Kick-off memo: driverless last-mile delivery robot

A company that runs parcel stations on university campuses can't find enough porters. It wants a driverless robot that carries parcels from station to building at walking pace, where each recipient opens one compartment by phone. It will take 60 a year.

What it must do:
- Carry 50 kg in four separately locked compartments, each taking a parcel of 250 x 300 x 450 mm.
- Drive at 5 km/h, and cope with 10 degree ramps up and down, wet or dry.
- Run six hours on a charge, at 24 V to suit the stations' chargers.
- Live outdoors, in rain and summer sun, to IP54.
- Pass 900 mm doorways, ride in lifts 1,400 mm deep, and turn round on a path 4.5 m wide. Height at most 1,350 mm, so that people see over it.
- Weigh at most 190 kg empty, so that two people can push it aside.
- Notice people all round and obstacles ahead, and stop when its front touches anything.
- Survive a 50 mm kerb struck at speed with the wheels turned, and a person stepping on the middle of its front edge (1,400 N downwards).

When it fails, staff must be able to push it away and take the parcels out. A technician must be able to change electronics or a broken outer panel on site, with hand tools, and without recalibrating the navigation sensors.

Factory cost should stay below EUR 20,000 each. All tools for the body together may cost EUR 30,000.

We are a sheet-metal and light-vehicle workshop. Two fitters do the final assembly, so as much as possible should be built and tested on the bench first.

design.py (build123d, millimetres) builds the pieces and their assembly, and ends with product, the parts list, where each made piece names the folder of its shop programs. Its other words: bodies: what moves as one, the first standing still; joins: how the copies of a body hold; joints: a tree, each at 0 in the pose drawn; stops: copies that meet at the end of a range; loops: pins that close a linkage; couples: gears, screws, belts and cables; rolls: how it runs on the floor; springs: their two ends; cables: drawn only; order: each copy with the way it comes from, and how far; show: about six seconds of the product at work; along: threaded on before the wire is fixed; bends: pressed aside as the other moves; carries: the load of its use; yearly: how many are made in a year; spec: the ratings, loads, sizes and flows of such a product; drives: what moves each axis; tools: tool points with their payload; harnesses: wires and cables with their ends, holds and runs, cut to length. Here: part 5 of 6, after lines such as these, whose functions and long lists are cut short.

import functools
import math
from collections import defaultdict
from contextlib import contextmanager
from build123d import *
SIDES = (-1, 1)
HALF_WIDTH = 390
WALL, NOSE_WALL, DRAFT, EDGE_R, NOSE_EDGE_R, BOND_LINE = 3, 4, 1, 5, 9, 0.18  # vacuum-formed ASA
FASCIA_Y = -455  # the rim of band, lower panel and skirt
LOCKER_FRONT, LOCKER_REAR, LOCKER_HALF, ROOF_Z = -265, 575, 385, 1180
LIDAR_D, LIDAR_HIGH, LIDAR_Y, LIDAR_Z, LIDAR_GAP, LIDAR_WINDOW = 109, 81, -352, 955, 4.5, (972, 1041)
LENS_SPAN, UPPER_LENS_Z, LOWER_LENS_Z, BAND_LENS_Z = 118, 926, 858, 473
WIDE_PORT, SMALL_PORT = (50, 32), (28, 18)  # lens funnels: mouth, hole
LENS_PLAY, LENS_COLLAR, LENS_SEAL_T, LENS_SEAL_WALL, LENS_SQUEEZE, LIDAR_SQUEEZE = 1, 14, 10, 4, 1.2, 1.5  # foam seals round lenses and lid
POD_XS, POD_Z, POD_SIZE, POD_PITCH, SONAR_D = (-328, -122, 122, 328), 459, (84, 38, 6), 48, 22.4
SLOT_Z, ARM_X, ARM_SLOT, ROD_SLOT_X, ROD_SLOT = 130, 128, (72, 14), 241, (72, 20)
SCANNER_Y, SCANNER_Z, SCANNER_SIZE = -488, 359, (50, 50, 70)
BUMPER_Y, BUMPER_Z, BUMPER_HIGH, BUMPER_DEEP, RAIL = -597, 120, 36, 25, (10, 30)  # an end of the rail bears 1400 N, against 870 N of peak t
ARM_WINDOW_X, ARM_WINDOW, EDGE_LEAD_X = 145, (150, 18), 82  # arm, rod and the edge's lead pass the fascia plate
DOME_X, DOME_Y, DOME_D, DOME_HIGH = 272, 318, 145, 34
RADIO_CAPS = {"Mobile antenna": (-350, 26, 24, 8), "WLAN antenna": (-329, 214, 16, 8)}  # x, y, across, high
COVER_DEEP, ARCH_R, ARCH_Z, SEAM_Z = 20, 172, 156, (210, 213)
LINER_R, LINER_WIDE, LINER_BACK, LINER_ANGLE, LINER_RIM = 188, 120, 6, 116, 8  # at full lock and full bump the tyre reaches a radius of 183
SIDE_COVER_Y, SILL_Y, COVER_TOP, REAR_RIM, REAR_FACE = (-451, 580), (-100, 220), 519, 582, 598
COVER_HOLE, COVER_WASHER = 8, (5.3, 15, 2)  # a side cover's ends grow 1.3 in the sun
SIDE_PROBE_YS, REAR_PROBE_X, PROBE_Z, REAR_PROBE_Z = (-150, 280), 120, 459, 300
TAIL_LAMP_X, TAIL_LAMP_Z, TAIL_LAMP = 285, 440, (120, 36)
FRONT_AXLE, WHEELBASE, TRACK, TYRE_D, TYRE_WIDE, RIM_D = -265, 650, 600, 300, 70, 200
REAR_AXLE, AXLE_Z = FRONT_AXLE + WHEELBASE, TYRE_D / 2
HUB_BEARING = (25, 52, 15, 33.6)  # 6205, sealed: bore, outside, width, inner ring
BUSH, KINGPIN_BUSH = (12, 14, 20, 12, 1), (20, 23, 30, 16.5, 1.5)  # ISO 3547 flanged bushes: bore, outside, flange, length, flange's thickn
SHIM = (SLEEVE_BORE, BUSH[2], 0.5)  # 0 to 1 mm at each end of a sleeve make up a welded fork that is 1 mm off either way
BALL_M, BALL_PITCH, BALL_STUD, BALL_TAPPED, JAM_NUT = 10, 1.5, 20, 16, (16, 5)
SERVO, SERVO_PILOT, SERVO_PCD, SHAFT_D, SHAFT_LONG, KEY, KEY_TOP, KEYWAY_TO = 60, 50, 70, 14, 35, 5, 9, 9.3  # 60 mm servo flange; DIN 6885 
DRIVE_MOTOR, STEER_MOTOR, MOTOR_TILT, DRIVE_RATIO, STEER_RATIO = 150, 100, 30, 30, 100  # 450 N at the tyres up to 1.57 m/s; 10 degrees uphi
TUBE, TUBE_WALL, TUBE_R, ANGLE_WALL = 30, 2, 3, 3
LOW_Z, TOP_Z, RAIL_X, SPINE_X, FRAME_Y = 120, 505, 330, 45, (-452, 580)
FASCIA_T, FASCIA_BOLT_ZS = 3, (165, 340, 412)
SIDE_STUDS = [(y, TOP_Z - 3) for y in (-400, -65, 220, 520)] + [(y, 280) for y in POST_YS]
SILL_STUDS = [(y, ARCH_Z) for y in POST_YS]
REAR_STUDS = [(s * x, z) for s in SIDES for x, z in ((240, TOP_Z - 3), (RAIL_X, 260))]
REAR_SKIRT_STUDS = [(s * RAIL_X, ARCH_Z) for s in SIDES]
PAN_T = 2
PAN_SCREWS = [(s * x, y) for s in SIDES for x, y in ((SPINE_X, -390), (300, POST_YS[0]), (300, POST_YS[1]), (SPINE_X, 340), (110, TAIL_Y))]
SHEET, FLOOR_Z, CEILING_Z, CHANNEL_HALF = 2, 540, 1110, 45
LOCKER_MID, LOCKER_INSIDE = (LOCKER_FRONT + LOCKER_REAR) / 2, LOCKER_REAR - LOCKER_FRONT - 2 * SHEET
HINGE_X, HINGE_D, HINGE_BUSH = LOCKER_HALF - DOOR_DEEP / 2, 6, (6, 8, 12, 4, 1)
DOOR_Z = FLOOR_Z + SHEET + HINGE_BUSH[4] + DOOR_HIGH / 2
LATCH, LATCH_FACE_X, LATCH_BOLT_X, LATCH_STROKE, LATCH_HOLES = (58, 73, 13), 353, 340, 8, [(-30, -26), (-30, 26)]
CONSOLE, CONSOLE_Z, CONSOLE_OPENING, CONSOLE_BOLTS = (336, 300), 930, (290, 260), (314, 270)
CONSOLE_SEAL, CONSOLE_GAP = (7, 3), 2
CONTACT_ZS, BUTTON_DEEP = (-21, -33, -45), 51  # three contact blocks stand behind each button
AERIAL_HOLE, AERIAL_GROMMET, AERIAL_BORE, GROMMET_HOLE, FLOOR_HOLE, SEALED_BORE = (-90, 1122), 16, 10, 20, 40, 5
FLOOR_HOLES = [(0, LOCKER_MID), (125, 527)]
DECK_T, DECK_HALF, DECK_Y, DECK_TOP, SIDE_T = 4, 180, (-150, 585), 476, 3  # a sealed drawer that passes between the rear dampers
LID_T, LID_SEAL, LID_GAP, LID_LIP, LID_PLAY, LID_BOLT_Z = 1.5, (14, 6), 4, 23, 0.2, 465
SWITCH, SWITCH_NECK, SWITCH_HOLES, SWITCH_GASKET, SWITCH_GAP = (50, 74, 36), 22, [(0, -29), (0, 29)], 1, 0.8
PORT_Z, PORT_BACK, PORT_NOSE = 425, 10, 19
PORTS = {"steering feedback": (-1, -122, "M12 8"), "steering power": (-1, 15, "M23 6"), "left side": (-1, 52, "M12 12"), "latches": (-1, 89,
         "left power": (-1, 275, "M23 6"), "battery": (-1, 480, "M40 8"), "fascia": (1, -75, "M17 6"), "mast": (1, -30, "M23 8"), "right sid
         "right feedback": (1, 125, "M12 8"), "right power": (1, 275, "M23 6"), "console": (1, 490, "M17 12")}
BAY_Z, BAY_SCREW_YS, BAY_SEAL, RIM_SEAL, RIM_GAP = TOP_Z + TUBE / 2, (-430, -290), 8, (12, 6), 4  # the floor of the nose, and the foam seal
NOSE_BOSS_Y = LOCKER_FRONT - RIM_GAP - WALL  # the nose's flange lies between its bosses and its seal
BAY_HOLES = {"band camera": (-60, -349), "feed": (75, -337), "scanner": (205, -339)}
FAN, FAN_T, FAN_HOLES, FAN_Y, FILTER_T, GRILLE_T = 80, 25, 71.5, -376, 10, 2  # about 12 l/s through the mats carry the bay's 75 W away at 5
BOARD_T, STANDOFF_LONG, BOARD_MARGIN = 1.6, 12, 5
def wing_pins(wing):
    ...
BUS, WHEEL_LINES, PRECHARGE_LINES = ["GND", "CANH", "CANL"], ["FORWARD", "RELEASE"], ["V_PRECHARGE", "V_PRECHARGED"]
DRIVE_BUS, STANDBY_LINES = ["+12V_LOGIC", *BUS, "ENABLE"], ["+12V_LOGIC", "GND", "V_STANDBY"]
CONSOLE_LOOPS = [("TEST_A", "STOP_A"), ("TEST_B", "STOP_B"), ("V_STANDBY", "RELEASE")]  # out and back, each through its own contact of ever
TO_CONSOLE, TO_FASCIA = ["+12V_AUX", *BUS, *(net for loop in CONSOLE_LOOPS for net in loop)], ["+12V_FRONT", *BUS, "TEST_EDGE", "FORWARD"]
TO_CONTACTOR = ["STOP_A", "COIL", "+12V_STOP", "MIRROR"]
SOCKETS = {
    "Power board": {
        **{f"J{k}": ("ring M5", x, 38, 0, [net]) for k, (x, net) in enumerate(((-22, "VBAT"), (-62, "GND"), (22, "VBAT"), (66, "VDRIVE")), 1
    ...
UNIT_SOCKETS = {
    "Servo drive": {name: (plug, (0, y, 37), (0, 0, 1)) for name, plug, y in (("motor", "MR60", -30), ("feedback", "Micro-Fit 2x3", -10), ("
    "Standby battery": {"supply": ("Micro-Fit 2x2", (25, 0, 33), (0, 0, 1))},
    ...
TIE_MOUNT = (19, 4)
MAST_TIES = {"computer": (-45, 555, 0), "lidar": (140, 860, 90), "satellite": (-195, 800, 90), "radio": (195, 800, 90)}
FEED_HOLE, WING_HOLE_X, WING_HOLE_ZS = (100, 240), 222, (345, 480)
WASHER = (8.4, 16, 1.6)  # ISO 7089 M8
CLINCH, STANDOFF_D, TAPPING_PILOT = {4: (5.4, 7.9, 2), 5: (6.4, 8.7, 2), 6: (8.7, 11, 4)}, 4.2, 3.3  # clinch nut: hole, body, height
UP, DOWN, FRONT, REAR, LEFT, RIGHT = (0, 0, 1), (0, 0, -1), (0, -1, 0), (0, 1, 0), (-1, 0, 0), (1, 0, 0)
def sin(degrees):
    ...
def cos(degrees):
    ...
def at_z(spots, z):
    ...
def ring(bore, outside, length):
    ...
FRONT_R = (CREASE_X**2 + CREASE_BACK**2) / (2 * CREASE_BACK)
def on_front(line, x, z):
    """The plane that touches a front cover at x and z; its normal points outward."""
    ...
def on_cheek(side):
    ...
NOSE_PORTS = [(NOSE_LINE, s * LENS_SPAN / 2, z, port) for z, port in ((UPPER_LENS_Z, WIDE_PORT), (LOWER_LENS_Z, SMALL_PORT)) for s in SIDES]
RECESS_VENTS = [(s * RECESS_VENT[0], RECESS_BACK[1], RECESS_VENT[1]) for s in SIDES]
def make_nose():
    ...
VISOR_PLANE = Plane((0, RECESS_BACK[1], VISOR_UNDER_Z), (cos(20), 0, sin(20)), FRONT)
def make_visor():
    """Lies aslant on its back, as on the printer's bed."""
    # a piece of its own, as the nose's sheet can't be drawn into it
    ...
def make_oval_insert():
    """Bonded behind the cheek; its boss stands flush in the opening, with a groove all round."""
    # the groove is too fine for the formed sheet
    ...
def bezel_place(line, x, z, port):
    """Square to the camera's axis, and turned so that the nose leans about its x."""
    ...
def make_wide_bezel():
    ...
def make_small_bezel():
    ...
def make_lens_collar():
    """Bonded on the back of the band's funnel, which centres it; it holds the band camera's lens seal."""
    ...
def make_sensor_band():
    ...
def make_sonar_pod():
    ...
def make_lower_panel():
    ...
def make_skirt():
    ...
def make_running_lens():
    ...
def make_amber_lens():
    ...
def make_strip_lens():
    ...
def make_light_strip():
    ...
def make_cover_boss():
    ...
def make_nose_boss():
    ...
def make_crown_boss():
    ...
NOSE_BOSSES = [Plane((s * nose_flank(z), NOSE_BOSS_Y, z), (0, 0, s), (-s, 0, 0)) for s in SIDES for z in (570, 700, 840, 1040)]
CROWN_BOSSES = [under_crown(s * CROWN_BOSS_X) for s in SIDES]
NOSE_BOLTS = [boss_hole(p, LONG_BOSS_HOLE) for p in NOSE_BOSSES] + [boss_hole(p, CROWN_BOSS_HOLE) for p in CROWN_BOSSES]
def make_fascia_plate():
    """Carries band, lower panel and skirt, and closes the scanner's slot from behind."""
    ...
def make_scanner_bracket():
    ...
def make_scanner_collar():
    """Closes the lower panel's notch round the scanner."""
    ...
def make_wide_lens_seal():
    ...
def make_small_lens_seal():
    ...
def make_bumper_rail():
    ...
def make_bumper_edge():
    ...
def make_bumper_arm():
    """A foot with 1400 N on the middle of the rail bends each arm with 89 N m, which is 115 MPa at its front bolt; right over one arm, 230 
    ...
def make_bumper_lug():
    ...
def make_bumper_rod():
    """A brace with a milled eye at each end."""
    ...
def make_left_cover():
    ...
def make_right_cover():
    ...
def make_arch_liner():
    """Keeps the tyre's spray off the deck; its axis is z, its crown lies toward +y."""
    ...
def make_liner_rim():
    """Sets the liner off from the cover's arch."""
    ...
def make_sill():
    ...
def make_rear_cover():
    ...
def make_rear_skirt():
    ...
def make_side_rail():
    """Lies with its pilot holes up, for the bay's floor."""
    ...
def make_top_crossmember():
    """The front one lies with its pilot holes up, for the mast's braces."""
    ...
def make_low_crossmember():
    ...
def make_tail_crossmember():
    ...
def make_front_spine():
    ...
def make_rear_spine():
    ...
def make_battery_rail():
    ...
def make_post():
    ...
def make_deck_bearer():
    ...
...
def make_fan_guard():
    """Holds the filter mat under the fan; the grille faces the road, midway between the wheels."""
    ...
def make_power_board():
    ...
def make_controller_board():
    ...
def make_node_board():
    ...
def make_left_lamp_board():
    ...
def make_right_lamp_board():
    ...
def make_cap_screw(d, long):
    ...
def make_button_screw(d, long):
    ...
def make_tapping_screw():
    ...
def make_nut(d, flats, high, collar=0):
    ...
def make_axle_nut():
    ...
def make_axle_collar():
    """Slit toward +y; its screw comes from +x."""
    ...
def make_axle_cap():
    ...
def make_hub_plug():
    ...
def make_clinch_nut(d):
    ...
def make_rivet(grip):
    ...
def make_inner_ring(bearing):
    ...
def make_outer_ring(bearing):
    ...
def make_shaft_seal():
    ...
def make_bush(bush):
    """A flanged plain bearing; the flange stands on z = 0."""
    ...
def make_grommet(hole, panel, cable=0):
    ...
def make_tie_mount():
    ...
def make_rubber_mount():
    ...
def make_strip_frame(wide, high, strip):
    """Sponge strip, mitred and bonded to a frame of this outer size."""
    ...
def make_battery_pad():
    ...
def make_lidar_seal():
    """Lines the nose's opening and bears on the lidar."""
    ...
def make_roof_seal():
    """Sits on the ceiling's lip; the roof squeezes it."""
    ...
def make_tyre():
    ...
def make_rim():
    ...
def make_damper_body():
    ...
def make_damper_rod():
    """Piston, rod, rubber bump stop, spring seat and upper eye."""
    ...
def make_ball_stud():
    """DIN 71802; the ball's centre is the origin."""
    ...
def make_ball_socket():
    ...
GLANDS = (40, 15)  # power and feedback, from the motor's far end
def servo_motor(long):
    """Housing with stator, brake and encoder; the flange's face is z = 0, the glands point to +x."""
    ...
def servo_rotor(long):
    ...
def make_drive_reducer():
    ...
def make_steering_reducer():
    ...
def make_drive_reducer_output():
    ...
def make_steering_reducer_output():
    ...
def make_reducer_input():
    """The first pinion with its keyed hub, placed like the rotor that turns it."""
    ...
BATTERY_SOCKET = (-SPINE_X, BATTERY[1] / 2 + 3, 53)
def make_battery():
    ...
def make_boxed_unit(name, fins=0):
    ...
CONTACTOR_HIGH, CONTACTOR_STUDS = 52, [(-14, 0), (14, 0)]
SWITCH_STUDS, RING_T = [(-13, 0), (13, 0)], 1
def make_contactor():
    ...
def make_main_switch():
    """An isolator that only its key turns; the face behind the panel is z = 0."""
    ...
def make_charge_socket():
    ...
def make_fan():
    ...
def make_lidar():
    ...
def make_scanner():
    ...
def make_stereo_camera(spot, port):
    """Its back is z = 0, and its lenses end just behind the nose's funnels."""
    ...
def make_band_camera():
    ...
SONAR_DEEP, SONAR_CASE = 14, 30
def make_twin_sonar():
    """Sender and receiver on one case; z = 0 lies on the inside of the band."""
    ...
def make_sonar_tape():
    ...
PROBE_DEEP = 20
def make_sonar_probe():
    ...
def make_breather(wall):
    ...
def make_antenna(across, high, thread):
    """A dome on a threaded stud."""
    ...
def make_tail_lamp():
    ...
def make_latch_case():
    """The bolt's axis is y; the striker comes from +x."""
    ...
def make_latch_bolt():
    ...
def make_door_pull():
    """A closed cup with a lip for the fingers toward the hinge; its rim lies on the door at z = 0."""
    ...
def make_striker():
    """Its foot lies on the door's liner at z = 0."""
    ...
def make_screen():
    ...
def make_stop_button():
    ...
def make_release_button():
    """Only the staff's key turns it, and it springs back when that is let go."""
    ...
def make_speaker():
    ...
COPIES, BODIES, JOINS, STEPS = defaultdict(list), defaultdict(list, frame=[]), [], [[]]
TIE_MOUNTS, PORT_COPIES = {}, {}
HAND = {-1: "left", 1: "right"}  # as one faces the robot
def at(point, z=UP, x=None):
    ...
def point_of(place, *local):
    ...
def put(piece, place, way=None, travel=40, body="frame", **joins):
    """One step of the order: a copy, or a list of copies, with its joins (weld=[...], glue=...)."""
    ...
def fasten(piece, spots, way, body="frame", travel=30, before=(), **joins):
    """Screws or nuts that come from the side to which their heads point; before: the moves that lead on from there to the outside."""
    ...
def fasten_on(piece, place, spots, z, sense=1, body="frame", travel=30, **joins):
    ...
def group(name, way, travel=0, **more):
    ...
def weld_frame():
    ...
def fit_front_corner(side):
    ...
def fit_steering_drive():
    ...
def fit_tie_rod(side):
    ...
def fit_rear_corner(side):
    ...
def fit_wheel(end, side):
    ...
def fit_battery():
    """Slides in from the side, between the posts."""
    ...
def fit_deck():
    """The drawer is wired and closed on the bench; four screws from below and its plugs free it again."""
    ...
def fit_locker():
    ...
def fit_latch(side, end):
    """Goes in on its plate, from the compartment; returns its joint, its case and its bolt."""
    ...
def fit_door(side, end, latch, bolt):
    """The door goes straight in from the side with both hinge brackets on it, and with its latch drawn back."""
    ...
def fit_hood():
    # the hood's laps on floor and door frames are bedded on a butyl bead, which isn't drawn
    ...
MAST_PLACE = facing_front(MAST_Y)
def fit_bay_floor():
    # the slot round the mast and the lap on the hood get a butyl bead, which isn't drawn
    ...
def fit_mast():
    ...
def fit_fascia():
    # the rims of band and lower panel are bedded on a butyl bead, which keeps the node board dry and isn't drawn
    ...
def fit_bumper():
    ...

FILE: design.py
def fit_nose():
    with group("nose", FRONT, 260):
        nose = put("Nose", Location())
        fasten("Nose breather", RECESS_VENTS, FRONT, snap=nose)
        put("Visor", VISOR_PLANE, FRONT, 100, glue=nose)
        for side in SIDES:
            put("Oval insert", on_cheek(side).offset(-NOSE_WALL), REAR, 80, glue=nose)
        for line, x, z, port in NOSE_PORTS:
            size, place = "Wide" if port == WIDE_PORT else "Small", bezel_place(line, x, z, port)
            rim = put(f"{size} bezel", place, tuple(-on_front(line, x, z).z_dir), 200, glue=nose)
            put(f"{size} lens seal", place.offset(-LENS_COLLAR), REAR, 200, glue=rim)
        put("Lidar seal", Location(), FRONT, 120, glue=nose)
        bosses = put("Nose boss", NOSE_BOSSES, REAR, glue=nose) + put("Crown boss", CROWN_BOSSES, REAR, glue=nose)
        for boss, (x, z) in zip(bosses, NOSE_BOLTS):
            fasten("Nose spacer", [(x, NOSE_BOSS_Y, z)], REAR, glue=boss)
        put("Rim seal", RIM_PLANE, REAR, glue=put("Nose flange", RIM_PLANE, REAR, glue=[nose, *bosses]))
    for side in SIDES:
        fasten("Button screw M5x20", [(x, LOCKER_FRONT + SHEET, z) for x, z in NOSE_BOLTS[:-2] if side * x > 0], REAR, travel=70, before=[(side * 150, 0, 0)])
    for side, (x, z) in zip(SIDES, NOSE_BOLTS[-2:]):
        fasten("Button screw M5x20", [(x, LOCKER_FRONT + SHEET, z)], REAR, travel=70, before=[(0, 0, -60), (side * 300, 0, 0)])


REAR_PLACE = at((0, REAR_FACE, 0), REAR, LEFT)
COVER_FIXING = (("Cover washer", 0), ("Button screw M5x12", COVER_WASHER[2]))


def fit_covers():
    with group("rear cover", REAR, 60):
        cover = put("Rear cover", REAR_PLACE)
        put("Tail lamp", [REAR_PLACE * Pos(s * TAIL_LAMP_X, TAIL_LAMP_Z, -WALL) for s in SIDES], FRONT, glue=cover)
        fasten_on("Sonar probe", REAR_PLACE, [(s * REAR_PROBE_X, REAR_PROBE_Z) for s in SIDES], 0, snap=cover)
    put("Rear skirt", REAR_PLACE, REAR)
    for piece, lift in COVER_FIXING:
        fasten_on(piece, REAR_PLACE, REAR_STUDS + REAR_SKIRT_STUDS, lift)
    for side in SIDES:
        out = (side, 0, 0)
        with group(f"{HAND[side]} cover", out, 150):
            cover = put(f"{HAND[side].title()} cover", at((side * HALF_WIDTH, 0, 0), out, (0, side, 0)))
            for y in (FRONT_AXLE, REAR_AXLE):
                rim = put("Liner rim", at((side * (HALF_WIDTH - LINER_BACK - LINER_RIM / 2), y, ARCH_Z), RIGHT, REAR), (-side, 0, 0), glue=cover)
                put("Arch liner", at((side * (HALF_WIDTH - LINER_BACK - LINER_WIDE / 2), y, ARCH_Z), RIGHT, REAR), (-side, 0, 0), glue=rim)
            fasten("Sonar probe", [(side * HALF_WIDTH, y, PROBE_Z) for y in SIDE_PROBE_YS], out, snap=cover)
        put("Sill", at((side * HALF_WIDTH, 0, ARCH_Z - side * ARCH_Z), out, REAR), out)
        for piece, lift in COVER_FIXING:
            fasten(piece, [(side * (HALF_WIDTH + lift), y, z) for y, z in SIDE_STUDS + SILL_STUDS], out)


def fit_all():
    weld_frame()
    fit_steering_drive()
    for side in SIDES:
        fit_front_corner(side)
        fit_tie_rod(side)
        fit_rear_corner(side)
    fit_deck()
    fit_battery()
    put("Belly pan", Pos(0, 0, LOW_Z - TUBE / 2 - PAN_T), DOWN)
    fasten("Tapping screw 4.2x13", at_z(PAN_SCREWS, LOW_Z - TUBE / 2 - PAN_T), DOWN)
    fit_bay_floor()
    fit_mast()
    fit_fascia()
    fit_bumper()
    for side in SIDES:
        fit_wheel("Front", side)
        fit_wheel("Rear", side)
    fit_locker()
    latches = {(side, end): fit_latch(side, end) for side in SIDES for end in SIDES}
    fit_hood()
    fit_nose()
    for (side, end), (latch, _, bolt) in latches.items():
        fit_door(side, end, latch, bolt)
    fit_covers()


fit_all()


# ---------------------------------------------------------------- wiring
# Rails
#   VBAT    25.6 V, 50 A: battery (60 A fuse), main switch, power board; feeds computer (5 A fuse) and converter (10 A)
#   VDRIVE  25.6 V, 42 A: VBAT behind the contactor, precharged through a relay; feeds the two wheel drives with their brakes (25 A each) and the steering drive (15 A)
#   +12V    12 V, 15 A: converter, controller board; feeds body node (3 A), router and screen (3 A), front node, the drives' logic and the stop channels (2 A each)
#   +5V     0.5 A, made on each node board for its six sonars; cameras and positioning units run on the computer's USB
#   V_STANDBY  24 V, 0.7 A: standby battery (2 A fuse), kept charged from +12V; feeds only the brake release, for 50 minutes
#   V_CHARGE   29.2 V, 15 A: charge socket to battery (20 A fuse); dead until the battery sees a charger's pilot, which it reports so that the robot stays put
# Every cable leaves the drawer by a sealed socket, whose gland closes on the cable's sleeve; a link inside joins that to its board or drive.
# CAN runs at 250 kbit/s on twisted pairs. Its line goes from computer to screen, which terminate it; all else hangs on stubs of 1 m at most.
# Drivers and inputs
#   wheel motors with brakes and encoders, steering motor with encoder: their servo drives, by the power and feedback cables
#   servo drives: logic supply, CAN and enable from the controller board, by the deck harness; they keep their counts through a stop
#   stop buttons and release button (console harness) each open two channels: A feeds the coils of contactor and precharge relay, B the drives' safe torque off (ENABLE);
#     either alone stops the drives and closes the brakes. The controller drops each feed for 1 ms in turn and reads its return, and reads the contactor's mirror contact:
#     on a short, channels that disagree or a welded contactor it opens both and does not start again
#   bumper edge (fascia feed), on a tested feed of its own: feeds the wheel drives' forward limit inputs, so a touch stops them at once and leaves them only reverse
#   release button: while the staff's key holds it over and neither stop button is struck, the standby battery lifts both brakes and a dead robot can be pushed
#   battery's gauge, cell temperatures and pilot: CAN, on pins 6 and 7 of the battery and inlet harnesses
#   fan: the computer's fan outlet
#   latches (1 A fuse) and door switches: body node, by the latch harness
#   side and rear sonars, tail lamps: body node, by the wing and side harnesses
#   front sonars, corner lamps, light strip: front node, by the fascia harnesses
#   lidar and scanner: the router, which feeds them over the spare pairs; the splitter in each lead is left out
HARNESSES = []
COLOURS = {"GND": "black", "+": "red", "V": "red", "CANH": "yellow", "CANL": "green", "STOP": "orange", "TEST": "orange", "SONAR": "blue", "DOOR": "blue", "AMBER": "brown", "": "white"}


def place_of(copy):
    piece, number = copy.rsplit("-", 1)
    return COPIES[piece][int(number) - 1]


def way_of(place, local):
    return [round(v, 4) for v in (place * Pos(local)).position - place.position]


def end_on(copy, by, point, out, row=RIGHT, **more):
    """An end on a bought unit, in the unit's own coordinates."""
    place = place_of(copy)
    return {"on": copy, "by": by, "at": point_of(place, *point), "out": way_of(place, out), "row": way_of(place, row), **more}


def socket(copy, name, **more):
    piece = copy.rsplit("-", 1)[0]
    return end_on(copy, *UNIT_SOCKETS[piece][name], **more) if piece in UNIT_SOCKETS else {"board": copy, "ref": name, **more}


def inside(port, **more):
    """The leads at the back of a panel socket."""
    return end_on(PORT_COPIES[port], "lead", (0, 0, -PORT_BACK), DOWN, REAR, **more)


def outside(port, **more):
    """The plug that screws onto a panel socket."""
    copy = PORT_COPIES[port]
    if "exit" in more:
        more["row"] = RIGHT if more["exit"] in (FRONT, REAR) else REAR
    return end_on(copy, copy.removeprefix("Socket ").rsplit("-", 1)[0], (0, 0, PORT_NOSE), UP, keyed="by a coloured ring", **more)


def mast_tie(name, z, **more):
    """A cable tie on one of the mast's bridges; z is the middle of the bundle above the plate."""
    x, y, turn = MAST_TIES[name]
    return {"tie": "Mast-1", "at": point_of(MAST_PLACE, x, y, z), "along": way_of(MAST_PLACE, (cos(turn), sin(turn), 0)), **more}


def bay_grommet(name):
    return {"by": f"Bay grommet-{list(BAY_HOLES).index(name) + 1}", "at": (*BAY_HOLES[name], BAY_Z + SHEET / 2), "along": UP}


def mount_tie(name, radius):
    place = place_of(TIE_MOUNTS[name])
    return {"tie": TIE_MOUNTS[name], "at": point_of(place, 0, 0, TIE_MOUNT[1] + radius), "along": way_of(place, RIGHT)}


class Harness(dict):
    def __init__(self, name, after, ends, holds, runs, cover=None):
        super().__init__(name=name, after=after, ends=ends, holds=holds, runs=[{"via": run, "cover": cover} if cover else run for run in runs], wires=[], cables=[])
        self.taken = defaultdict(list)
        HARNESSES.append(self)

    def pin(self, end, net):
        """The next free pin of an end that carries this net."""
        board = self["ends"][end].get("board", "").rsplit("-", 1)[0]
        nets = SOCKETS[board][self["ends"][end]["ref"]][4] if board in SOCKETS else [net] * 24
        self.taken[end].append(next(k for k, name in enumerate(nets, 1) if name == net and k not in self.taken[end]))
        return f"{end}.{self.taken[end][-1]}"

    def wires(self, a, b, nets, size, amps):
        """Single wires; CANH and CANL go as one twisted pair."""
        if pair := [net for net in nets if net.startswith("CAN")]:
            self.cable("2x0.25 twisted pair", 2.6, a, b, cores=[[net, *(self.pin(end, net).split(".")[1] for end in (a, b)), COLOURS[net], 0.05] for net in pair])
        for net in (net for net in nets if net not in pair):
            names, colour = net.split(">"), next(c for start, c in COLOURS.items() if net.startswith(start))
            self["wires"].append([net, self.pin(a, names[0]), self.pin(b, names[-1]), f"{size} {colour}", 0.05 if colour == "blue" else amps])
        return self

    def cable(self, kind, d, a="a", b="b", **more):
        self["cables"].append({"kind": kind, "d": d, "from": a, "to": b, **more})


def link(name, after, a, b, way, holds=None, cover=None):
    """A harness of one run, from end a to end b."""
    return Harness(name, after, {"a": a, "b": b}, holds or {}, [["a", *way, "b"]], cover)


DECK_DONE, POWER_BOARD, CONTROLLER = "Contactor-1", "Power board-1", "Controller board-1"


def mirrored(side, *way):
    return [(side * p[0], *p[1:]) if isinstance(p, tuple) else p for p in way]


def wire_supply():
    heavy = "16 mm2 silicone"
    switch = [end_on("Main switch-1", "ring M6", (*spot, -SWITCH[2]), out, DOWN) for spot, out in zip(SWITCH_STUDS, (FRONT, (cos(40), -sin(40), 0)))]
    contactor = [end_on("Contactor-1", "ring M6", (*spot, CONTACTOR_HIGH), FRONT, UP) for spot in CONTACTOR_STUDS]
    posts = [socket(POWER_BOARD, f"J{k}", by="ring M5", out=REAR) for k in (1, 2, 3, 4)]
    link("Switch link", DECK_DONE, switch[0], posts[0], [165, (5, 500, 392)]).wires("a", "b", ["VBAT"], heavy, 48)
    link("Contactor feed", DECK_DONE, posts[2], contactor[0], [100]).wires("a", "b", ["VBAT"], heavy, 42)
    link("Contactor return", DECK_DONE, posts[3], contactor[1], [95]).wires("a", "b", ["VDRIVE"], heavy, 42)
    inlet = Harness(
        "Inlet", DECK_DONE,
        {"port": inside("battery"), "switch": switch[1], "ground": posts[1], "charge": end_on("Charge socket-1", "solder", (0, 0, -30), DOWN, pitch=5.5),
         "controller": socket(CONTROLLER, "J6"), "precharge": socket(POWER_BOARD, "J10")},
        {"gauge": mount_tie("gauge", 2.5), "gauge rear": mount_tie("gauge rear", 2.5)},
        [["port", 180, (-85, 505, 402), "switch"], ["port", 160, (-85, 455, 402), "ground"], ["port", 160, (-85, 500, 440), "charge"],
         *({"via": run, "cover": "braid"} for run in (
             ["controller", 345, (-25, -5, 445), (-42, 75, 425), (-55, 160, 415), "gauge", 165, (-72, 285, 394), (-125, 310, 388), "gauge rear", 185, (-125, 440, 425), "port"],
             ["gauge rear", 200, (-120, 390, 410), (-45, 362, 435), "precharge"]))])
    battery = Harness(
        "Battery", "@battery",
        {"pack": end_on("Battery-1", "M40 8", BATTERY_SOCKET, REAR), "port": outside("battery", exit=DOWN)},
        {"front": mount_tie("spine front", 9), "rear": mount_tie("spine rear", 9)},
        [["pack", 130, "front", 52, "rear", 430, (-85, 460, 165), (-195, 485, 270), "port"]], "sleeve")
    for harness, plus, minus, charge in ((inlet, "switch", "ground", "charge"), (battery, "pack", "pack", "pack")):
        harness.wires(plus, "port", ["VBAT"], heavy, 48).wires(minus, "port", ["GND"], heavy, 48)
        harness.wires(charge, "port", ["GND", "V_CHARGE"], "AWG10 silicone", 15).wires(charge, "port", ["PILOT"], "AWG20", 0.05)
    battery.cable("2x0.5 twisted pair", 3.4, "pack", "port", cores=[[net, pin, pin, COLOURS[net], 0.05] for net, pin in zip(BUS[1:], "67")])
    inlet.wires("controller", "port", BUS[1:], "AWG24", 0.05).wires("controller", "precharge", PRECHARGE_LINES, "AWG24", 0.3)
    for side, ref, drive, way in ((-1, "J8", "Servo drive-1", [240, (0, 300, 455), (-85, 225, 463)]), (1, "J9", "Servo drive-2", [175, (88, 255, 460)])):
        link(f"{HAND[side].title()} drive supply", DECK_DONE, socket(POWER_BOARD, ref, keyed="by length"), socket(drive, "supply"), way, cover="braid").wires("a", "b", ["GND", f"V_{HAND[side].upper()}"], "AWG12 silicone", 18)
    front = Harness(
        "Front supply", DECK_DONE,
        {**{ref: socket(POWER_BOARD, ref, keyed="by a label") for ref in ("J5", "J6", "J7")}, "mast": inside("mast"), "controller": socket(CONTROLLER, "J3"),
         "converter": socket("Converter-1", "in", keyed="pins and sockets change places"), "steering": socket("Servo drive-3", "supply")},
        {"first": mount_tie("supply", 5), "fork": mount_tie("supply fork", 5), "left": mount_tie("supply left", 4), "right": mount_tie("computer", 3)},
        [["J5", 135, (-50, 285, 425), "first"], ["J6", 120, (-35, 290, 425), "first"], ["J7", 125, (-12, 290, 432), "first"], ["first", 52, "fork", 155, (-55, 135, 398), (-85, 105, 392), "left"],
         ["fork", 245, (30, 135, 420), (100, 85, 452), "converter"], ["left", 190, (-90, 22, 420), (-88, -25, 460), "steering"],
         ["fork", 190, (20, 138, 402), (72, 115, 398), "right", 180, (84, 5, 400), (112, -20, 425), "mast"],
         ["controller", 230, (30, -105, 440), (125, -55, 432), "mast"]], "braid")
    front.wires("J5", "mast", ["GND", "V_COMPUTER"], "AWG18", 2.5).wires("J6", "converter", ["GND", "V_CONVERTER"], "AWG16", 4).wires("J7", "steering", ["GND", "V_STEER"], "AWG14", 6)
    front.wires("controller", "mast", ["+12V_AUX", "GND"], "AWG22", 1.6).wires("controller", "mast", BUS, "AWG22", 0.05)
    link("12 V link", DECK_DONE, socket("Converter-1", "out", keyed="pins and sockets change places"), socket(CONTROLLER, "J1"), [120, (125, -10, 455)], cover="twisted").wires("a", "b", ["GND", "+12V"], "AWG16 silicone", 7)
    mast = Harness(
        "Mast feed", "@mast", {"port": outside("mast", exit=FRONT), "supply": socket("Computer-1", "supply"), "router": socket("Router-1", "supply"), "computer": socket("Computer-1", "bus")},
        {"bulkhead": mount_tie("mast feed", 3.5), "mast": bay_grommet("feed"), "left": mast_tie("computer", 3)},
        [["port", 235, (250, -85, 425), (230, -175, 428), "bulkhead", 285, (90, -208, 425), (60, -260, 415), (72, -320, 425), (75, -337, 470), "mast", 76, "computer"], ["mast", 165, (125, -329, 580), "router"],
         ["mast", 155, (50, -335, 556), "left", 65, "supply"]], "sleeve")
    mast.wires("port", "supply", ["GND", "V_COMPUTER"], "AWG18", 2.5).wires("port", "router", ["+12V_AUX", "GND"], "AWG22", 1.6).wires("port", "computer", BUS, "AWG22", 0.05)


def wire_motor(name, motor, long, drive, leaves, ways):
    """ways: the motor's power and feedback cables, then their links inside the drawer."""
    def tied(cable, radius):
        return {"tie": mount_tie(f"{name} {cable}", radius)} if f"{name} {cable}" in TIE_MOUNTS else {}

    power, feedback = (end_on(motor, "lead", (SERVO / 2 + 8, 0, z - long), RIGHT, REAR) for z in GLANDS)
    phases, amps, title = ["PHASE_U", "PHASE_V", "PHASE_W"], 20 if long == DRIVE_MOTOR else 10, name.title()
    cores = [[net, str(k), str(k), colour, 0.3] for k, (net, colour) in enumerate((("ENCODER_5V", "red"), ("ENCODER_0V", "black"), ("DATA_A", "yellow"), ("DATA_B", "green"), ("BRAKE_A", "white"), ("BRAKE_B", "brown")), 1)]
    cores = cores if long == DRIVE_MOTOR else cores[:4]
    link(f"{title} motor power", "@deck", power, outside(f"{name} power", exit=leaves), ways[0], tied("power", 5.5), "sleeve").wires("a", "b", phases, "AWG12 silicone", amps)
    link(f"{title} motor feedback", "@deck", feedback, outside(f"{name} feedback", exit=leaves), ways[1], tied("feedback", 3)).cable(f"{len(cores)}x0.14 screened robot cable", 5, cores=cores)
    link(f"{title} power link", DECK_DONE, inside(f"{name} power"), socket(drive, "motor"), ways[2], cover="braid").wires("a", "b", phases, "AWG12 silicone", amps)
    link(f"{title} feedback link", DECK_DONE, inside(f"{name} feedback"), socket(drive, "feedback"), ways[3], cover="twisted").wires("a", "b", [core[0] for core in cores], "AWG26", 0.3)


def terminals(button):
    """The two screws of each of a button's contacts."""
    spots = [(s * 2.5, -10, z) for z in CONTACT_ZS for s in SIDES]
    return end_on(button, "screw", (0, -10, CONTACT_ZS[1]), FRONT, pins={str(k): point_of(place_of(button), *spot) for k, spot in enumerate(spots, 1)})

def wire_deck():
    deck = Harness(
        "Deck", DECK_DONE,
        {"drives": socket(CONTROLLER, "J2"), "controller": socket(CONTROLLER, "J5"), "node": socket("Node board-1", "J1", keyed="by a label"),
         **{f"drive {k}": socket(f"Servo drive-{k}", "bus", keyed="by a label") for k in (1, 2, 3)},
         "coil": end_on("Contactor-1", "lead", (26 * cos(45), -26 * sin(45), 20), (cos(45), -sin(45), 0), UP), "console": inside("console"), "standby": socket("Standby battery-1", "supply")},
        {"front": mount_tie("signal", 5), "middle": mount_tie("signal middle", 4), "rear": mount_tie("signal rear", 4)},
        [["drives", 110, (-40, -72, 445), "drive 3"], ["controller", 115, (5, -5, 435), "node"], ["drives", 310, (5, -55, 448), (14, 10, 446), (16, 70, 404), (20, 125, 391), "front"],
         ["controller", 240, (28, -5, 432), (30, 70, 404), (28, 125, 391), "front", 245, (35, 265, 385), (100, 292, 385), "middle", 72, "rear", 120, (132, 478, 412), "console"],
         ["front", 195, (10, 212, 415), (-55, 205, 445), "drive 1"], ["front", 140, (35, 205, 410), (65, 203, 442), "drive 2"], ["rear", 80, (112, 447, 390), "coil"],
         ["rear", 170, (112, 490, 405), (115, 525, 440), "standby"]], "braid")
    for k in (1, 2, 3):
        deck.wires("drives", f"drive {k}", DRIVE_BUS + WHEEL_LINES * (k < 3), "AWG24", 0.35)
    deck.wires("controller", "node", ["+12V_BODY>+12V", *BUS], "AWG20", 2).wires("controller", "console", TO_CONSOLE, "AWG22", 0.7).wires("controller", "standby", STANDBY_LINES, "AWG22", 0.7)
    deck.wires("controller", "coil", TO_CONTACTOR, "AWG22", 0.35)
    buttons = {"stop 1": "Stop button-1", "stop 2": "Stop button-2", "release": "Release button-1"}
    console = Harness(
        "Console", "@locker",
        {"port": outside("console", exit=UP), "screen": socket("Screen-1", "bus"), **{end: terminals(copy) for end, copy in buttons.items()}},
        {"duct": mount_tie("duct", 4)},
        [["port", 330, (175, 510, 505), (*FLOOR_HOLES[1], FLOOR_Z), "duct", 260, (60, 525, 820), "screen"], ["duct", 170, (115, 525, 780), "stop 1"], ["duct", 320, (0, 520, 765), "stop 2"],
         ["duct", 280, (20, 530, 778), "release"]], "sleeve")
    console.wires("port", "screen", TO_CONSOLE[:4], "AWG22", 0.7)
    for (out, back), amps in zip(CONSOLE_LOOPS, (0.4, 0.05, 0.7)):
        for a, b, net in (("port", "stop 1", out), ("stop 1", "stop 2", f"{back}_LINK_1"), ("stop 2", "release", f"{back}_LINK_2"), ("release", "port", back)):
            console.wires(a, b, [net], "AWG22", amps)
    link("Speaker", "Speaker-1", socket("Screen-1", "sound"), end_on("Speaker-1", "solder", (0, 14, -17), REAR, pitch=5), [60]).wires("a", "b", ["SOUND", "GND"], "AWG24", 0.5)
    x, z = FEED_HOLE
    link("Fascia link", DECK_DONE, socket(CONTROLLER, "J4"), inside("fascia"), [115, (115, -95, 432)], cover="braid").wires("a", "b", TO_FASCIA, "AWG22", 1)
    link("Front node link", "Band camera-1", inside("front node"), socket("Node board-2", "J1"), [135, (x - 25, -497, z), (25, -503, z - 6)], cover="tape").wires("a", "b", ["+12V", *BUS], "AWG22", 1)
    feed = Harness(
        "Fascia feed", "@bumper",
        {"port": outside("fascia", exit=FRONT), "node": outside("front node", exit=UP),
         "edge": end_on("Bumper edge-1", "lead", (x, x**2 / (2 * FRONT_R) + RAIL[0] / 2 - 1, 1.5 - BUMPER_HIGH / 2), REAR, fitted_in_place=True)},
        {"bulkhead": mount_tie("fascia feed", 3), "upper": mount_tie("feed", 3), "lower": mount_tie("bumper", 2), "shelf": mount_tie("bumper shelf", 2)},
        [["port", 190, (210, -170, 405), "bulkhead", 360, (80, -208, 392), (45, -260, 392), (65, -320, 392), (120, -415, 380), "upper", 100, "node"],
         ["upper", 170, (x + 26, -444, z), "lower", 195, (EDGE_LEAD_X, -420, 160), (EDGE_LEAD_X, -364, 146), (EDGE_LEAD_X, -395, SLOT_Z - 6), "shelf", 136, (x + 2, -532, SLOT_Z - 1), "edge"]], "sleeve")
    feed.wires("port", "node", TO_FASCIA[:4], "AWG22", 1).wires("port", "edge", TO_FASCIA[4:], "AWG22", 0.35)


def wing_nets(side):
    """What a node's wing feeds, and over which nets."""
    pins = wing_pins(HAND[side][0].upper())
    return {end: pins[3 * k:3 * k + 3] for k, end in enumerate(("sonar 1", "sonar 2", "sonar 3", "lamp", "load"))}


def wire_sides(side):
    def probe(number, plug):
        return end_on(f"Sonar probe-{number}", plug, (0, 0, -PROBE_DEEP), DOWN)

    def twin(number, toward):
        return end_on(f"Twin sonar-{number}", "JST PH 3", (toward * (POD_PITCH + SONAR_CASE) / 2, 0, -8), (toward, 0, 0), REAR, keyed="by a label")

    run, nets, hand = functools.partial(mirrored, side), wing_nets(side), HAND[side]
    right, ref = side > 0, "J3" if side > 0 else "J2"
    strip = {"load": end_on("Light strip-1", "solder", (190, FRONT_R - math.sqrt((FRONT_R - WALL - 2) ** 2 - 190**2), 0), REAR, UP, pitch=5)} if right else {}
    fascia = Harness(
        f"Fascia {hand}", "Band camera-1",
        {"node": socket("Node board-2", ref, keyed="by length"), "sonar 1": probe(1 + right, "JST PH 3"), "sonar 2": twin(2 + right, side), "sonar 3": twin(1 + 3 * right, -side),
         "lamp": socket(f"{hand.title()} lamp board-1", "J1", keyed="by a red housing"), **strip},
        {"tie": mount_tie(f"{hand} wing", 3.5),
         **{name: {"by": f"Fascia grommet-{1 + k + 2 * right}", "at": (side * WING_HOLE_X, FASCIA_Y + FASCIA_T / 2, z), "along": REAR} for k, (name, z) in enumerate(zip(("low", "high"), WING_HOLE_ZS))}},
        [run("node", 115, (88, -503, 276), "tie", 205, (165, -468, 315), (120, -466, 354), (72, -478, 354), "sonar 1"), run("tie", 180, (225, -462, 272), (272, -470, 258), "lamp"),
         run("tie", 135, (195, -485, 315), "low", 165, (WING_HOLE_X, -428, 412), "high", 125, (195, -495, 462), "sonar 2"),
         run("high", 120, (255, -490, 470), "sonar 3"), *[run("tie", 140, (180, -475, 245), "load")] * right], "tape")
    inner = link(f"Wing {hand}", DECK_DONE, socket("Node board-1", ref, keyed="by length"), inside(f"{hand} side"), run(135, (100, PORTS[f"{hand} side"][1], 432)), cover="braid")
    outer = Harness(
        f"Side {hand}", "@fascia",
        {"port": outside(f"{hand} side"), "sonar 1": probe(5 + 2 * right, "M8 3"), "sonar 2": probe(6 + 2 * right, "M8 3"), "sonar 3": probe(4 - right, "M8 3"),
         "lamp": end_on(f"Tail lamp-{2 - right}", "M8 4", (0, 0, -12), DOWN)},
        {"fork": {"at": (side * 280, 80, 470), "along": UP},
         **{name: {"tie": f"Side rail-{1 + right}", "at": (side * (RAIL_X - TUBE / 2 - r), y, TOP_Z), "along": REAR} for name, y, r in (("front", -10, 2), ("middle", 190, 3.5), ("rear", 450, 3))}},
        [run("port", 75, "fork", 110, "front", 205, (295, -100, 480), (305, -145, 460), "sonar 1"), run("fork", 130, "middle", 145, (300, 255, 468), "sonar 2"),
         run("middle", 280, (305, 345, 484), (305, 385, 478), (307, 415, 486), "rear", 170, (292, 510, 455), "lamp"),
         run("rear", 415, (305, 515, 420), (290, 505, 345), (235, 505, 305), (145, 515, 300), "sonar 3")], "sleeve")
    for end, names in nets.items():
        amps = {"lamp": 0.25, "load": 0.5}.get(end, 0.05)
        if end in fascia["ends"]:
            fascia.wires("node", end, [f"{a}>{b}" for a, b in zip(names, ("+12V", "WHITE", "AMBER"))] if end == "lamp" else names, "AWG24", amps)
        if end in outer["ends"]:
            inner.wires("a", "b", names, "AWG26", amps)
            outer.wires("port", end, names, "AWG26", amps)


def wire_latches():
    nets = SOCKETS["Node board"]["J4"][4]
    link("Latch link", DECK_DONE, socket("Node board-1", "J4"), inside("latches"), [205, (-50, 105, 445), (-120, 92, 428)], cover="braid").wires("a", "b", nets, "AWG22", 0.9)
    latches = Harness(
        "Latches", "@locker", {"port": outside("latches", exit=UP), **{f"latch {k}": end_on(f"Latch case-{k}", "JST XH 4", (LATCH_FACE_X - LATCH_BOLT_X - LATCH[0], 0, 0), LEFT, REAR, keyed="by a label") for k in (1, 2, 3, 4)}},
        {"riser": mount_tie("riser", 4.5), "left": mount_tie("left latches", 3.5), "right": mount_tie("right latches", 3.5)},
        [["port", 475, (-165, 105, 505), (-45, 148, 500), (*FLOOR_HOLES[0], FLOOR_Z), "riser"], *[["riser", 245, (s * 60, 120, 800), HAND[s]] for s in SIDES],
         *[[HAND[s], 190, (s * 235, LOCKER_MID + e * 15, DOOR_Z - 45), f"latch {2 + s + (e > 0)}"] for s in SIDES for e in SIDES]], "sleeve")
    for k in range(4):
        latches.wires("port", f"latch {k + 1}", nets[4 * k:4 * k + 4], "AWG22", 0.9)


def wire_mast():
    def computer(name):
        return socket("Computer-1", name)

    for name, after, a, way, holds in (
            ("Upper camera", "@cameras", end_on("Upper camera-1", "lead", (-LENS_SPAN / 2 - 18, 0, 12), LEFT, REAR), [195, (-118, -392, 885), (-85, -360, 820)], None),
            ("Lower camera", "@cameras", end_on("Lower camera-1", "lead", (60, -15, 12), FRONT), [90], None),
            ("Band camera", "@fascia", end_on("Band camera-1", "lead", (0, 0, 0), DOWN), [170, (-25, -405, 466), (-58, -365, 475), "floor", 59], {"floor": bay_grommet("band camera")}),
            ("Inertial unit", "Inertial unit-1", socket("Inertial unit-1", "data"), [80], None),
            ("Satellite receiver", "Inertial unit-1", socket("Satellite receiver-1", "data"), [195, (-125, -348, 540)], None)):
        link(name, after, a, computer(name), way, holds).cable("USB cable", 4, amps=0.4)
    link("Network", "Inertial unit-1", computer("network"), socket("Router-1", "computer"), [245, (110, -358, 535)]).cable("Cat6", 5)
    link("Lidar", "@cameras", end_on("Lidar-1", "lead", (LIDAR_D / 2 + 11, 8, 9), RIGHT, REAR), socket("Router-1", "lidar"), [150, (122, -335, 930), "tie", 110], {"tie": mast_tie("lidar", 2.8)}).cable("Cat6", 5, amps=0.8)
    link("Scanner", "@fascia", end_on("Scanner-1", "lead", (0, SCANNER_SIZE[1] / 2, 14), REAR), socket("Router-1", "scanner"), [340, (15, -410, 385), (150, -360, 430), (202, -340, 480), "floor", 125],
         {"floor": bay_grommet("scanner")}).cable("Cat6", 5, amps=0.4)
    link("Fan", "@mast", end_on("Fan-1", "lead", (-10, 5, FAN_T), UP), computer("fan"), [85], cover="twisted").wires("a", "b", ["+12V_FAN", "GND"], "AWG24", 0.45)
    x, z = AERIAL_HOLE
    pairs = {"Satellite antenna-1": ("Satellite receiver-1", "left"), "Satellite antenna-2": ("Satellite receiver-1", "right"), "Mobile antenna-1": ("Router-1", "mobile"), "WLAN antenna-1": ("Router-1", "WLAN")}
    aerials = Harness(
        "Antennas", "Thin nut M10-2",
        {**{f"{name} aerial": end_on(copy, "SMA" if "Satellite" in copy else "lead", (0, 0, -16), DOWN, keyed="by length") for copy, (_, name) in pairs.items()}, **{name: socket(unit, name, after="@hood", keyed="by a coloured sleeve") for unit, name in pairs.values()}},
        {"rear": mount_tie("roof rear", 3), "front": mount_tie("roof front", 3.7), "wall": mount_tie("front wall", 3.7), "fork": {"at": (x, -290, 950), "along": UP},
         "shoulder": mount_tie("mast shoulder", 3) | {"after": "@hood"}, **{name: mast_tie(name, 3, after="@hood") for name in ("satellite", "radio")}},
        [["left aerial", 260, (-230, 305, 1124), (-110, 260, 1160), "rear"], ["right aerial", 440, (225, 315, 1124), (-50, 270, 1155), "rear"], ["WLAN aerial", 400, (-300, 185, 1128), (-110, 30, 1160), "front"],
         ["mobile aerial", 330, (-305, 26, 1128), (-130, 15, 1155), "front"], ["rear", 250, "front", 345, (x, -200, z + 8), (x, LOCKER_FRONT, z), (x, -290, z - 28), "wall", 100, "fork"],
         ["fork", 240, (-160, -305, 930), (-195, -338, 885), "satellite"], ["fork", 390, (0, -292, 895), (160, -305, 930), (195, -330, 890), "shoulder", 49, "radio"],
         *[[hold, 53, end] for hold, end in (("satellite", "left"), ("satellite", "right"), ("radio", "mobile"), ("radio", "WLAN"))]], "ties")
    for _, name in pairs.values():
        aerials.cable("coax", 2.8, f"{name} aerial", name)


def wire_all():
    wire_supply()
    wire_motor("steering", "Steering motor-1", STEER_MOTOR, "Servo drive-3", FRONT, [
        [190, (-45, -185, 400), "tie", 275, (-235, -165, 394), (-245, -100, 410)],
        [200, (-55, -180, 430), "tie", 115],
        [140, (-125, -10, 455)], [125, (-118, -105, 445)]])
    for k, side in enumerate(SIDES, 1):
        wire_motor(HAND[side], f"Drive motor-{k}", DRIVE_MOTOR, f"Servo drive-{k}", DOWN, [
            mirrored(side, 315, (72, 240, 285), (150, 268, 318)), mirrored(side, 340, (66, 195, 270), (120, 160, 300), (200, 130, 312)),
            mirrored(side, 135, (128, 245, 455)), mirrored(side, 120, (130, 155, 445))])
        wire_sides(side)
    wire_deck()
    wire_latches()
    wire_mast()


wire_all()


if __name__ == "__main__":
    def copies(name, piece):
        return [place * piece for place in COPIES[name]]

    assembly = Compound(children=[
        *copies("Nose", make_nose()),  # Nose
        *copies("Visor", make_visor()),  # Visor
        *copies("Nose flange", make_nose_flange()),  # Nose flange
        *copies("Oval insert", make_oval_insert()),  # Oval insert
        *copies("Wide bezel", make_wide_bezel()),  # Wide bezel
        *copies("Small bezel", make_small_bezel()),  # Small bezel
        *copies("Lens collar", make_lens_collar()),  # Lens collar
        *copies("Sensor band", make_sensor_band()),  # Sensor band
        *copies("Sonar pod", make_sonar_pod()),  # Sonar pod
        *copies("Lower panel", make_lower_panel()),  # Lower panel
        *copies("Left cover", make_left_cover()),  # Left cover
        *copies("Right cover", make_right_cover()),  # Right cover
        *copies("Rear cover", make_rear_cover()),  # Rear cover
        *copies("Skirt", make_skirt()),  # Skirt
        *copies("Sill", make_sill()),  # Sill
        *copies("Rear skirt", make_rear_skirt()),  # Rear skirt
        *copies("Arch liner", make_arch_liner()),  # Arch liner
        *copies("Liner rim", make_liner_rim()),  # Liner rim
        *copies("Strip lens", make_strip_lens()),  # Strip lens
        *copies("Running lens", make_running_lens()),  # Running lens
        *copies("Amber lens", make_amber_lens()),  # Amber lens
        *copies("Side rail", make_side_rail()),  # Side rail
        *copies("Top crossmember", make_top_crossmember()),  # Top crossmember
        *copies("Low crossmember", make_low_crossmember()),  # Low crossmember
        *copies("Tail crossmember", make_tail_crossmember()),  # Tail crossmember
        *copies("Front spine", make_front_spine()),  # Front spine
        *copies("Rear spine", make_rear_spine()),  # Rear spine
        *copies("Battery rail", make_battery_rail()),  # Battery rail
        *copies("Post", make_post()),  # Post
        *copies("Deck bearer", make_deck_bearer()),  # Deck bearer
        *copies("Deck runner", make_deck_runner()),  # Deck runner
        *copies("Bulkhead", make_bulkhead()),  # Bulkhead
        *copies("Steering shelf", make_steering_shelf()),  # Steering shelf
        *copies("Bumper shelf", make_bumper_shelf()),  # Bumper shelf
        *copies("Fascia strap", make_fascia_strap()),  # Fascia strap
        *copies("Damper lug", make_damper_lug()),  # Damper lug
        *copies("Arm lug", make_arm_lug()),  # Arm lug
        *copies("Body pad", make_body_pad()),  # Body pad
        *copies("Side stud", make_side_stud()),  # Side stud
        *copies("Rear stud", make_rear_stud()),  # Rear stud
        *copies("Battery tray", make_battery_tray()),  # Battery tray
        *copies("Battery strap", make_battery_strap()),  # Battery strap
        *copies("Bumper rail", make_bumper_rail()),  # Bumper rail
        *copies("Bumper arm", make_bumper_arm()),  # Bumper arm
        *copies("Bumper lug", make_bumper_lug()),  # Bumper lug
        *copies("Bumper rod", make_bumper_rod()),  # Bumper rod
        *copies("Left mast brace", make_left_mast_brace()),  # Left mast brace
        *copies("Right mast brace", make_right_mast_brace()),  # Right mast brace
        *copies("Left arm", make_left_arm()),  # Left arm
        *copies("Right arm", make_right_arm()),  # Right arm
        *copies("Pivot tube", make_pivot_tube()),  # Pivot tube
        *copies("Arm gusset", make_arm_gusset()),  # Arm gusset
        *copies("Steering arm", make_steering_arm()),  # Steering arm
        *copies("Steering crank", make_steering_crank()),  # Steering crank
        *copies("Knuckle", make_knuckle()),  # Knuckle
        *copies("Kingpin", make_kingpin()),  # Kingpin
        *copies("Kingpin sleeve", make_kingpin_sleeve()),  # Kingpin sleeve
        *copies("Pivot sleeve", make_pivot_sleeve()),  # Pivot sleeve
        *copies("Upright sleeve", make_upright_sleeve()),  # Upright sleeve
        *copies("Damper sleeve", make_damper_sleeve()),  # Damper sleeve
        *copies("Hub spacer", make_hub_spacer()),  # Hub spacer
        *copies("Tie rod", make_tie_rod()),  # Tie rod
        *copies("Front axle", make_front_axle()),  # Front axle
        *copies("Rear axle", make_rear_axle()),  # Rear axle
        *copies("Wishbone", make_wishbone()),  # Wishbone
        *copies("Upright", make_upright()),  # Upright
        *copies("Front hub", make_front_hub()),  # Front hub
        *copies("Rear hub", make_rear_hub()),  # Rear hub
        *copies("Damper spacer", make_damper_spacer()),  # Damper spacer
        *copies("Cover boss", make_cover_boss()),  # Cover boss
        *copies("Nose boss", make_nose_boss()),  # Nose boss
        *copies("Crown boss", make_crown_boss()),  # Crown boss
        *copies("Hood", make_hood()),  # Hood
        *copies("Locker floor", make_locker_floor()),  # Locker floor
        *copies("Locker ceiling", make_locker_ceiling()),  # Locker ceiling
        *copies("Door frame", make_door_frame()),  # Door frame
        *copies("Channel wall", make_channel_wall()),  # Channel wall
        *copies("Front divider", make_front_divider()),  # Front divider
        *copies("Rear divider", make_rear_divider()),  # Rear divider
        *copies("Console duct", make_console_duct()),  # Console duct
        *copies("Door", make_door()),  # Door
        *copies("Door liner", make_door_liner()),  # Door liner
        *copies("Latch plate", make_latch_plate()),  # Latch plate
        *copies("Stay block", make_stay_block()),  # Stay block
        *copies("Fascia plate", make_fascia_plate()),  # Fascia plate
        *copies("Console panel", make_console_panel()),  # Console panel
        *copies("Belly pan", make_belly_pan()),  # Belly pan
        *copies("Deck", make_deck()),  # Deck
        *copies("Left deck side", make_left_deck_side()),  # Left deck side
        *copies("Right deck side", make_right_deck_side()),  # Right deck side
        *copies("Deck lid", make_deck_lid()),  # Deck lid
        *copies("Mast", make_mast()),  # Mast
        *copies("Stay bracket", make_stay_bracket()),  # Stay bracket
        *copies("Camera carrier", make_camera_carrier()),  # Camera carrier
        *copies("Scanner bracket", make_scanner_bracket()),  # Scanner bracket
        *copies("Hinge bracket", make_hinge_bracket()),  # Hinge bracket
        *copies("Door stay", make_door_stay()),  # Door stay
        *copies("Door seal", make_door_seal()),  # Door seal
        *copies("Seam bead", make_seam_bead()),  # Seam bead
        *copies("Fan filter", make_fan_filter()),  # Fan filter
        *copies("Fan guard", make_fan_guard()),  # Fan guard
        *copies("Bay floor", make_bay_floor()),  # Bay floor
        *copies("Bay seal", make_bay_seal()),  # Bay seal
        *copies("Rim seal", make_rim_seal()),  # Rim seal
        *copies("Scanner collar", make_scanner_collar()),  # Scanner collar
        *copies("Wide lens seal", make_wide_lens_seal()),  # Wide lens seal
        *copies("Small lens seal", make_small_lens_seal()),  # Small lens seal
        *copies("Power board", make_power_board()),  # Power board
        *copies("Controller board", make_controller_board()),  # Controller board
        *copies("Node board", make_node_board()),  # Node board
        *copies("Left lamp board", make_left_lamp_board()),  # Left lamp board
        *copies("Right lamp board", make_right_lamp_board()),  # Right lamp board
        *copies("Cap screw M4x8", make_cap_screw(4, 8)),  # Cap screw M4x8
        *copies("Cap screw M4x10", make_cap_screw(4, 10)),  # Cap screw M4x10
        *copies("Cap screw M4x45", make_cap_screw(4, 45)),  # Cap screw M4x45
        *copies("Cap screw M5x10", make_cap_screw(5, 10)),  # Cap screw M5x10
        *copies("Cap screw M5x16", make_cap_screw(5, 16)),  # Cap screw M5x16
        *copies("Cap screw M6x10", make_cap_screw(6, 10)),  # Cap screw M6x10
        *copies("Cap screw M6x12", make_cap_screw(6, 12)),  # Cap screw M6x12
        *copies("Cap screw M6x16", make_cap_screw(6, 16)),  # Cap screw M6x16
        *copies("Cap screw M6x20", make_cap_screw(6, 20)),  # Cap screw M6x20
        *copies("Cap screw M8x16", make_cap_screw(8, 16)),  # Cap screw M8x16
        *copies("Cap screw M8x30", make_cap_screw(8, 30)),  # Cap screw M8x30
        *copies("Cap screw M8x35", make_cap_screw(8, 35)),  # Cap screw M8x35
        *copies("Cap screw M8x45", make_cap_screw(8, 45)),  # Cap screw M8x45
        *copies("Cap screw M8x110", make_cap_screw(8, 110)),  # Cap screw M8x110
        *copies("Cap screw M8x120", make_cap_screw(8, 120)),  # Cap screw M8x120
        *copies("Button screw M3x6", make_button_screw(3, 6)),  # Button screw M3x6
        *copies("Button screw M3x8", make_button_screw(3, 8)),  # Button screw M3x8
        *copies("Button screw M4x8", make_button_screw(4, 8)),  # Button screw M4x8
        *copies("Button screw M4x12", make_button_screw(4, 12)),  # Button screw M4x12
        *copies("Button screw M5x8", make_button_screw(5, 8)),  # Button screw M5x8
        *copies("Button screw M5x12", make_button_screw(5, 12)),  # Button screw M5x12
        *copies("Button screw M5x20", make_button_screw(5, 20)),  # Button screw M5x20
        *copies("Button screw M8x16", make_button_screw(8, 16)),  # Button screw M8x16
        *copies("Tapping screw 4.2x13", make_tapping_screw()),  # Tapping screw 4.2x13
        *copies("Lock nut M6", make_nut(6, 10, 5.2, 1.8)),  # Lock nut M6
        *copies("Lock nut M8", make_nut(8, 13, 6.8, 2.4)),  # Lock nut M8
        *copies("Lock nut M10", make_nut(10, 16, 8.4, 3)),  # Lock nut M10
        *copies("Lock nut M12", make_nut(12, 18, 10.8, 3.6)),  # Lock nut M12
        *copies("Jam nut M10", make_nut(BALL_M, *JAM_NUT)),  # Jam nut M10
        *copies("Left-hand nut M10", make_nut(BALL_M, *JAM_NUT)),  # Left-hand nut M10
        *copies("Thin nut M10", make_nut(10, 16, 5)),  # Thin nut M10
        *copies("Thin nut M16", make_nut(16, 24, 8)),  # Thin nut M16
        *copies("Thin nut M20", make_nut(20, 30, 10)),  # Thin nut M20
        *copies("Button nut", make_nut(22, 28, 6)),  # Button nut
        *copies("Axle nut", make_axle_nut()),  # Axle nut
        *copies("Axle collar", make_axle_collar()),  # Axle collar
        *copies("Axle cap", make_axle_cap()),  # Axle cap
        *copies("Hub plug", make_hub_plug()),  # Hub plug
        *copies("Washer M12", ring(13, 24, 2.5)),  # Washer M12
        *copies("Washer M8", ring(*WASHER)),  # Washer M8
        *copies("Pivot shim", ring(*SHIM)),  # Pivot shim
        *copies("Clinch nut M4", make_clinch_nut(4)),  # Clinch nut M4
        *copies("Clinch nut M5", make_clinch_nut(5)),  # Clinch nut M5
        *copies("Clinch nut M6", make_clinch_nut(6)),  # Clinch nut M6
        *copies("Standoff M3x12", ring(3, STANDOFF_D, STANDOFF_LONG)),  # Standoff M3x12
        *copies("Rivet 4x3.5", make_rivet(3.5)),  # Rivet 4x3.5
        *copies("Rivet 4x4.5", make_rivet(4.5)),  # Rivet 4x4.5
        *copies("Bearing 6205 inner", make_inner_ring(HUB_BEARING)),  # Bearing 6205 inner
        *copies("Bearing 6205 outer", make_outer_ring(HUB_BEARING)),  # Bearing 6205 outer
        *copies("Shaft seal", make_shaft_seal()),  # Shaft seal
        *copies("Pivot bush", make_bush(BUSH)),  # Pivot bush
        *copies("Kingpin bush", make_bush(KINGPIN_BUSH)),  # Kingpin bush
        *copies("Hinge bush", make_bush(HINGE_BUSH)),  # Hinge bush
        *copies("Locker grommet", make_grommet(AERIAL_GROMMET, SHEET, AERIAL_BORE)),  # Locker grommet
        *copies("Floor grommet", make_grommet(FLOOR_HOLE, SHEET)),  # Floor grommet
        *copies("Fascia grommet", make_grommet(GROMMET_HOLE, FASCIA_T, SEALED_BORE)),  # Fascia grommet
        *copies("Bay grommet", make_grommet(GROMMET_HOLE, SHEET, SEALED_BORE)),  # Bay grommet
        *copies("Tie mount", make_tie_mount()),  # Tie mount
        *copies("Roof seal", make_roof_seal()),  # Roof seal
        *copies("Rubber mount", make_rubber_mount()),  # Rubber mount
        *copies("Tyre", make_tyre()),  # Tyre
        *copies("Rim", make_rim()),  # Rim
        *copies("Damper body", make_damper_body()),  # Damper body
        *copies("Damper rod", make_damper_rod()),  # Damper rod
        *copies("Damper spring", make_coil_spring()),  # Damper spring
        *copies("Ball socket", make_ball_socket()),  # Ball socket
        *copies("Ball stud", make_ball_stud()),  # Ball stud
        *copies("Left-hand ball socket", make_ball_socket()),  # Left-hand ball socket
        *copies("Left-hand ball stud", make_ball_stud()),  # Left-hand ball stud
        *copies("Drive motor", servo_motor(DRIVE_MOTOR)),  # Drive motor
        *copies("Drive rotor", servo_rotor(DRIVE_MOTOR)),  # Drive rotor
        *copies("Drive reducer", make_drive_reducer()),  # Drive reducer
        *copies("Drive reducer output", make_drive_reducer_output()),  # Drive reducer output
        *copies("Drive reducer input", make_reducer_input()),  # Drive reducer input
        *copies("Steering motor", servo_motor(STEER_MOTOR)),  # Steering motor
        *copies("Steering rotor", servo_rotor(STEER_MOTOR)),  # Steering rotor
        *copies("Steering reducer", make_steering_reducer()),  # Steering reducer
        *copies("Steering reducer output", make_steering_reducer_output()),  # Steering reducer output
        *copies("Steering reducer input", make_reducer_input()),  # Steering reducer input
        *copies("Battery", make_battery()),  # Battery
        *copies("Servo drive", make_boxed_unit("Servo drive")),  # Servo drive
        *copies("Converter", make_boxed_unit("Converter", 8)),  # Converter
        *copies("Computer", make_boxed_unit("Computer", 20)),  # Computer
        *copies("Router", make_boxed_unit("Router")),  # Router
        *copies("Satellite receiver", make_boxed_unit("Satellite receiver")),  # Satellite receiver
        *copies("Inertial unit", make_boxed_unit("Inertial unit")),  # Inertial unit
        *copies("Standby battery", make_boxed_unit("Standby battery")),  # Standby battery
        *copies("Contactor", make_contactor()),  # Contactor
        *copies("Main switch", make_main_switch()),  # Main switch
        *copies("Charge socket", make_charge_socket()),  # Charge socket
        *copies("Fan", make_fan()),  # Fan
        *copies("Lidar", make_lidar()),  # Lidar
        *copies("Scanner", make_scanner()),  # Scanner
        *copies("Upper camera", make_stereo_camera(UPPER_LENS, WIDE_PORT)),  # Upper camera
        *copies("Lower camera", make_stereo_camera(LOWER_LENS, SMALL_PORT)),  # Lower camera
        *copies("Band camera", make_band_camera()),  # Band camera
        *copies("Twin sonar", make_twin_sonar()),  # Twin sonar
        *copies("Sonar tape", make_sonar_tape()),  # Sonar tape
        *copies("Sonar probe", make_sonar_probe()),  # Sonar probe
        *copies("Breather", make_breather(WALL)),  # Breather
        *copies("Nose breather", make_breather(NOSE_WALL)),  # Nose breather
        *copies("Satellite antenna", make_antenna(DOME_D, DOME_HIGH, 16)),  # Satellite antenna
        *copies("Mobile antenna", make_antenna(*RADIO_CAPS["Mobile antenna"][2:], 10)),  # Mobile antenna
        *copies("WLAN antenna", make_antenna(*RADIO_CAPS["WLAN antenna"][2:], 10)),  # WLAN antenna
        *copies("Light strip", make_light_strip()),  # Light strip
        *copies("Tail lamp", make_tail_lamp()),  # Tail lamp
        *copies("Bumper edge", make_bumper_edge()),  # Bumper edge
        *copies("Latch case", make_latch_case()),  # Latch case
        *copies("Latch bolt", make_latch_bolt()),  # Latch bolt
        *copies("Striker", make_striker()),  # Striker
        *copies("Door pull", make_door_pull()),  # Door pull
        *copies("Screen", make_screen()),  # Screen
        *copies("Stop button", make_stop_button()),  # Stop button
        *copies("Release button", make_release_button()),  # Release button
        *copies("Speaker", make_speaker()),  # Speaker
        *copies("Lid seal", make_strip_frame(2 * (DECK_HALF + SIDE_T) - 1, DECK_LONG - 1, LID_SEAL)),  # Lid seal
        *copies("Console seal", make_strip_frame(*(v + 2 * CONSOLE_SEAL[0] for v in CONSOLE_OPENING), CONSOLE_SEAL)),  # Console seal
        *copies("Lidar seal", make_lidar_seal()),  # Lidar seal
        *copies("Battery pad", make_battery_pad()),  # Battery pad
        *copies("Console spacer", ring(5.3, 9, CONSOLE_GAP)),  # Console spacer
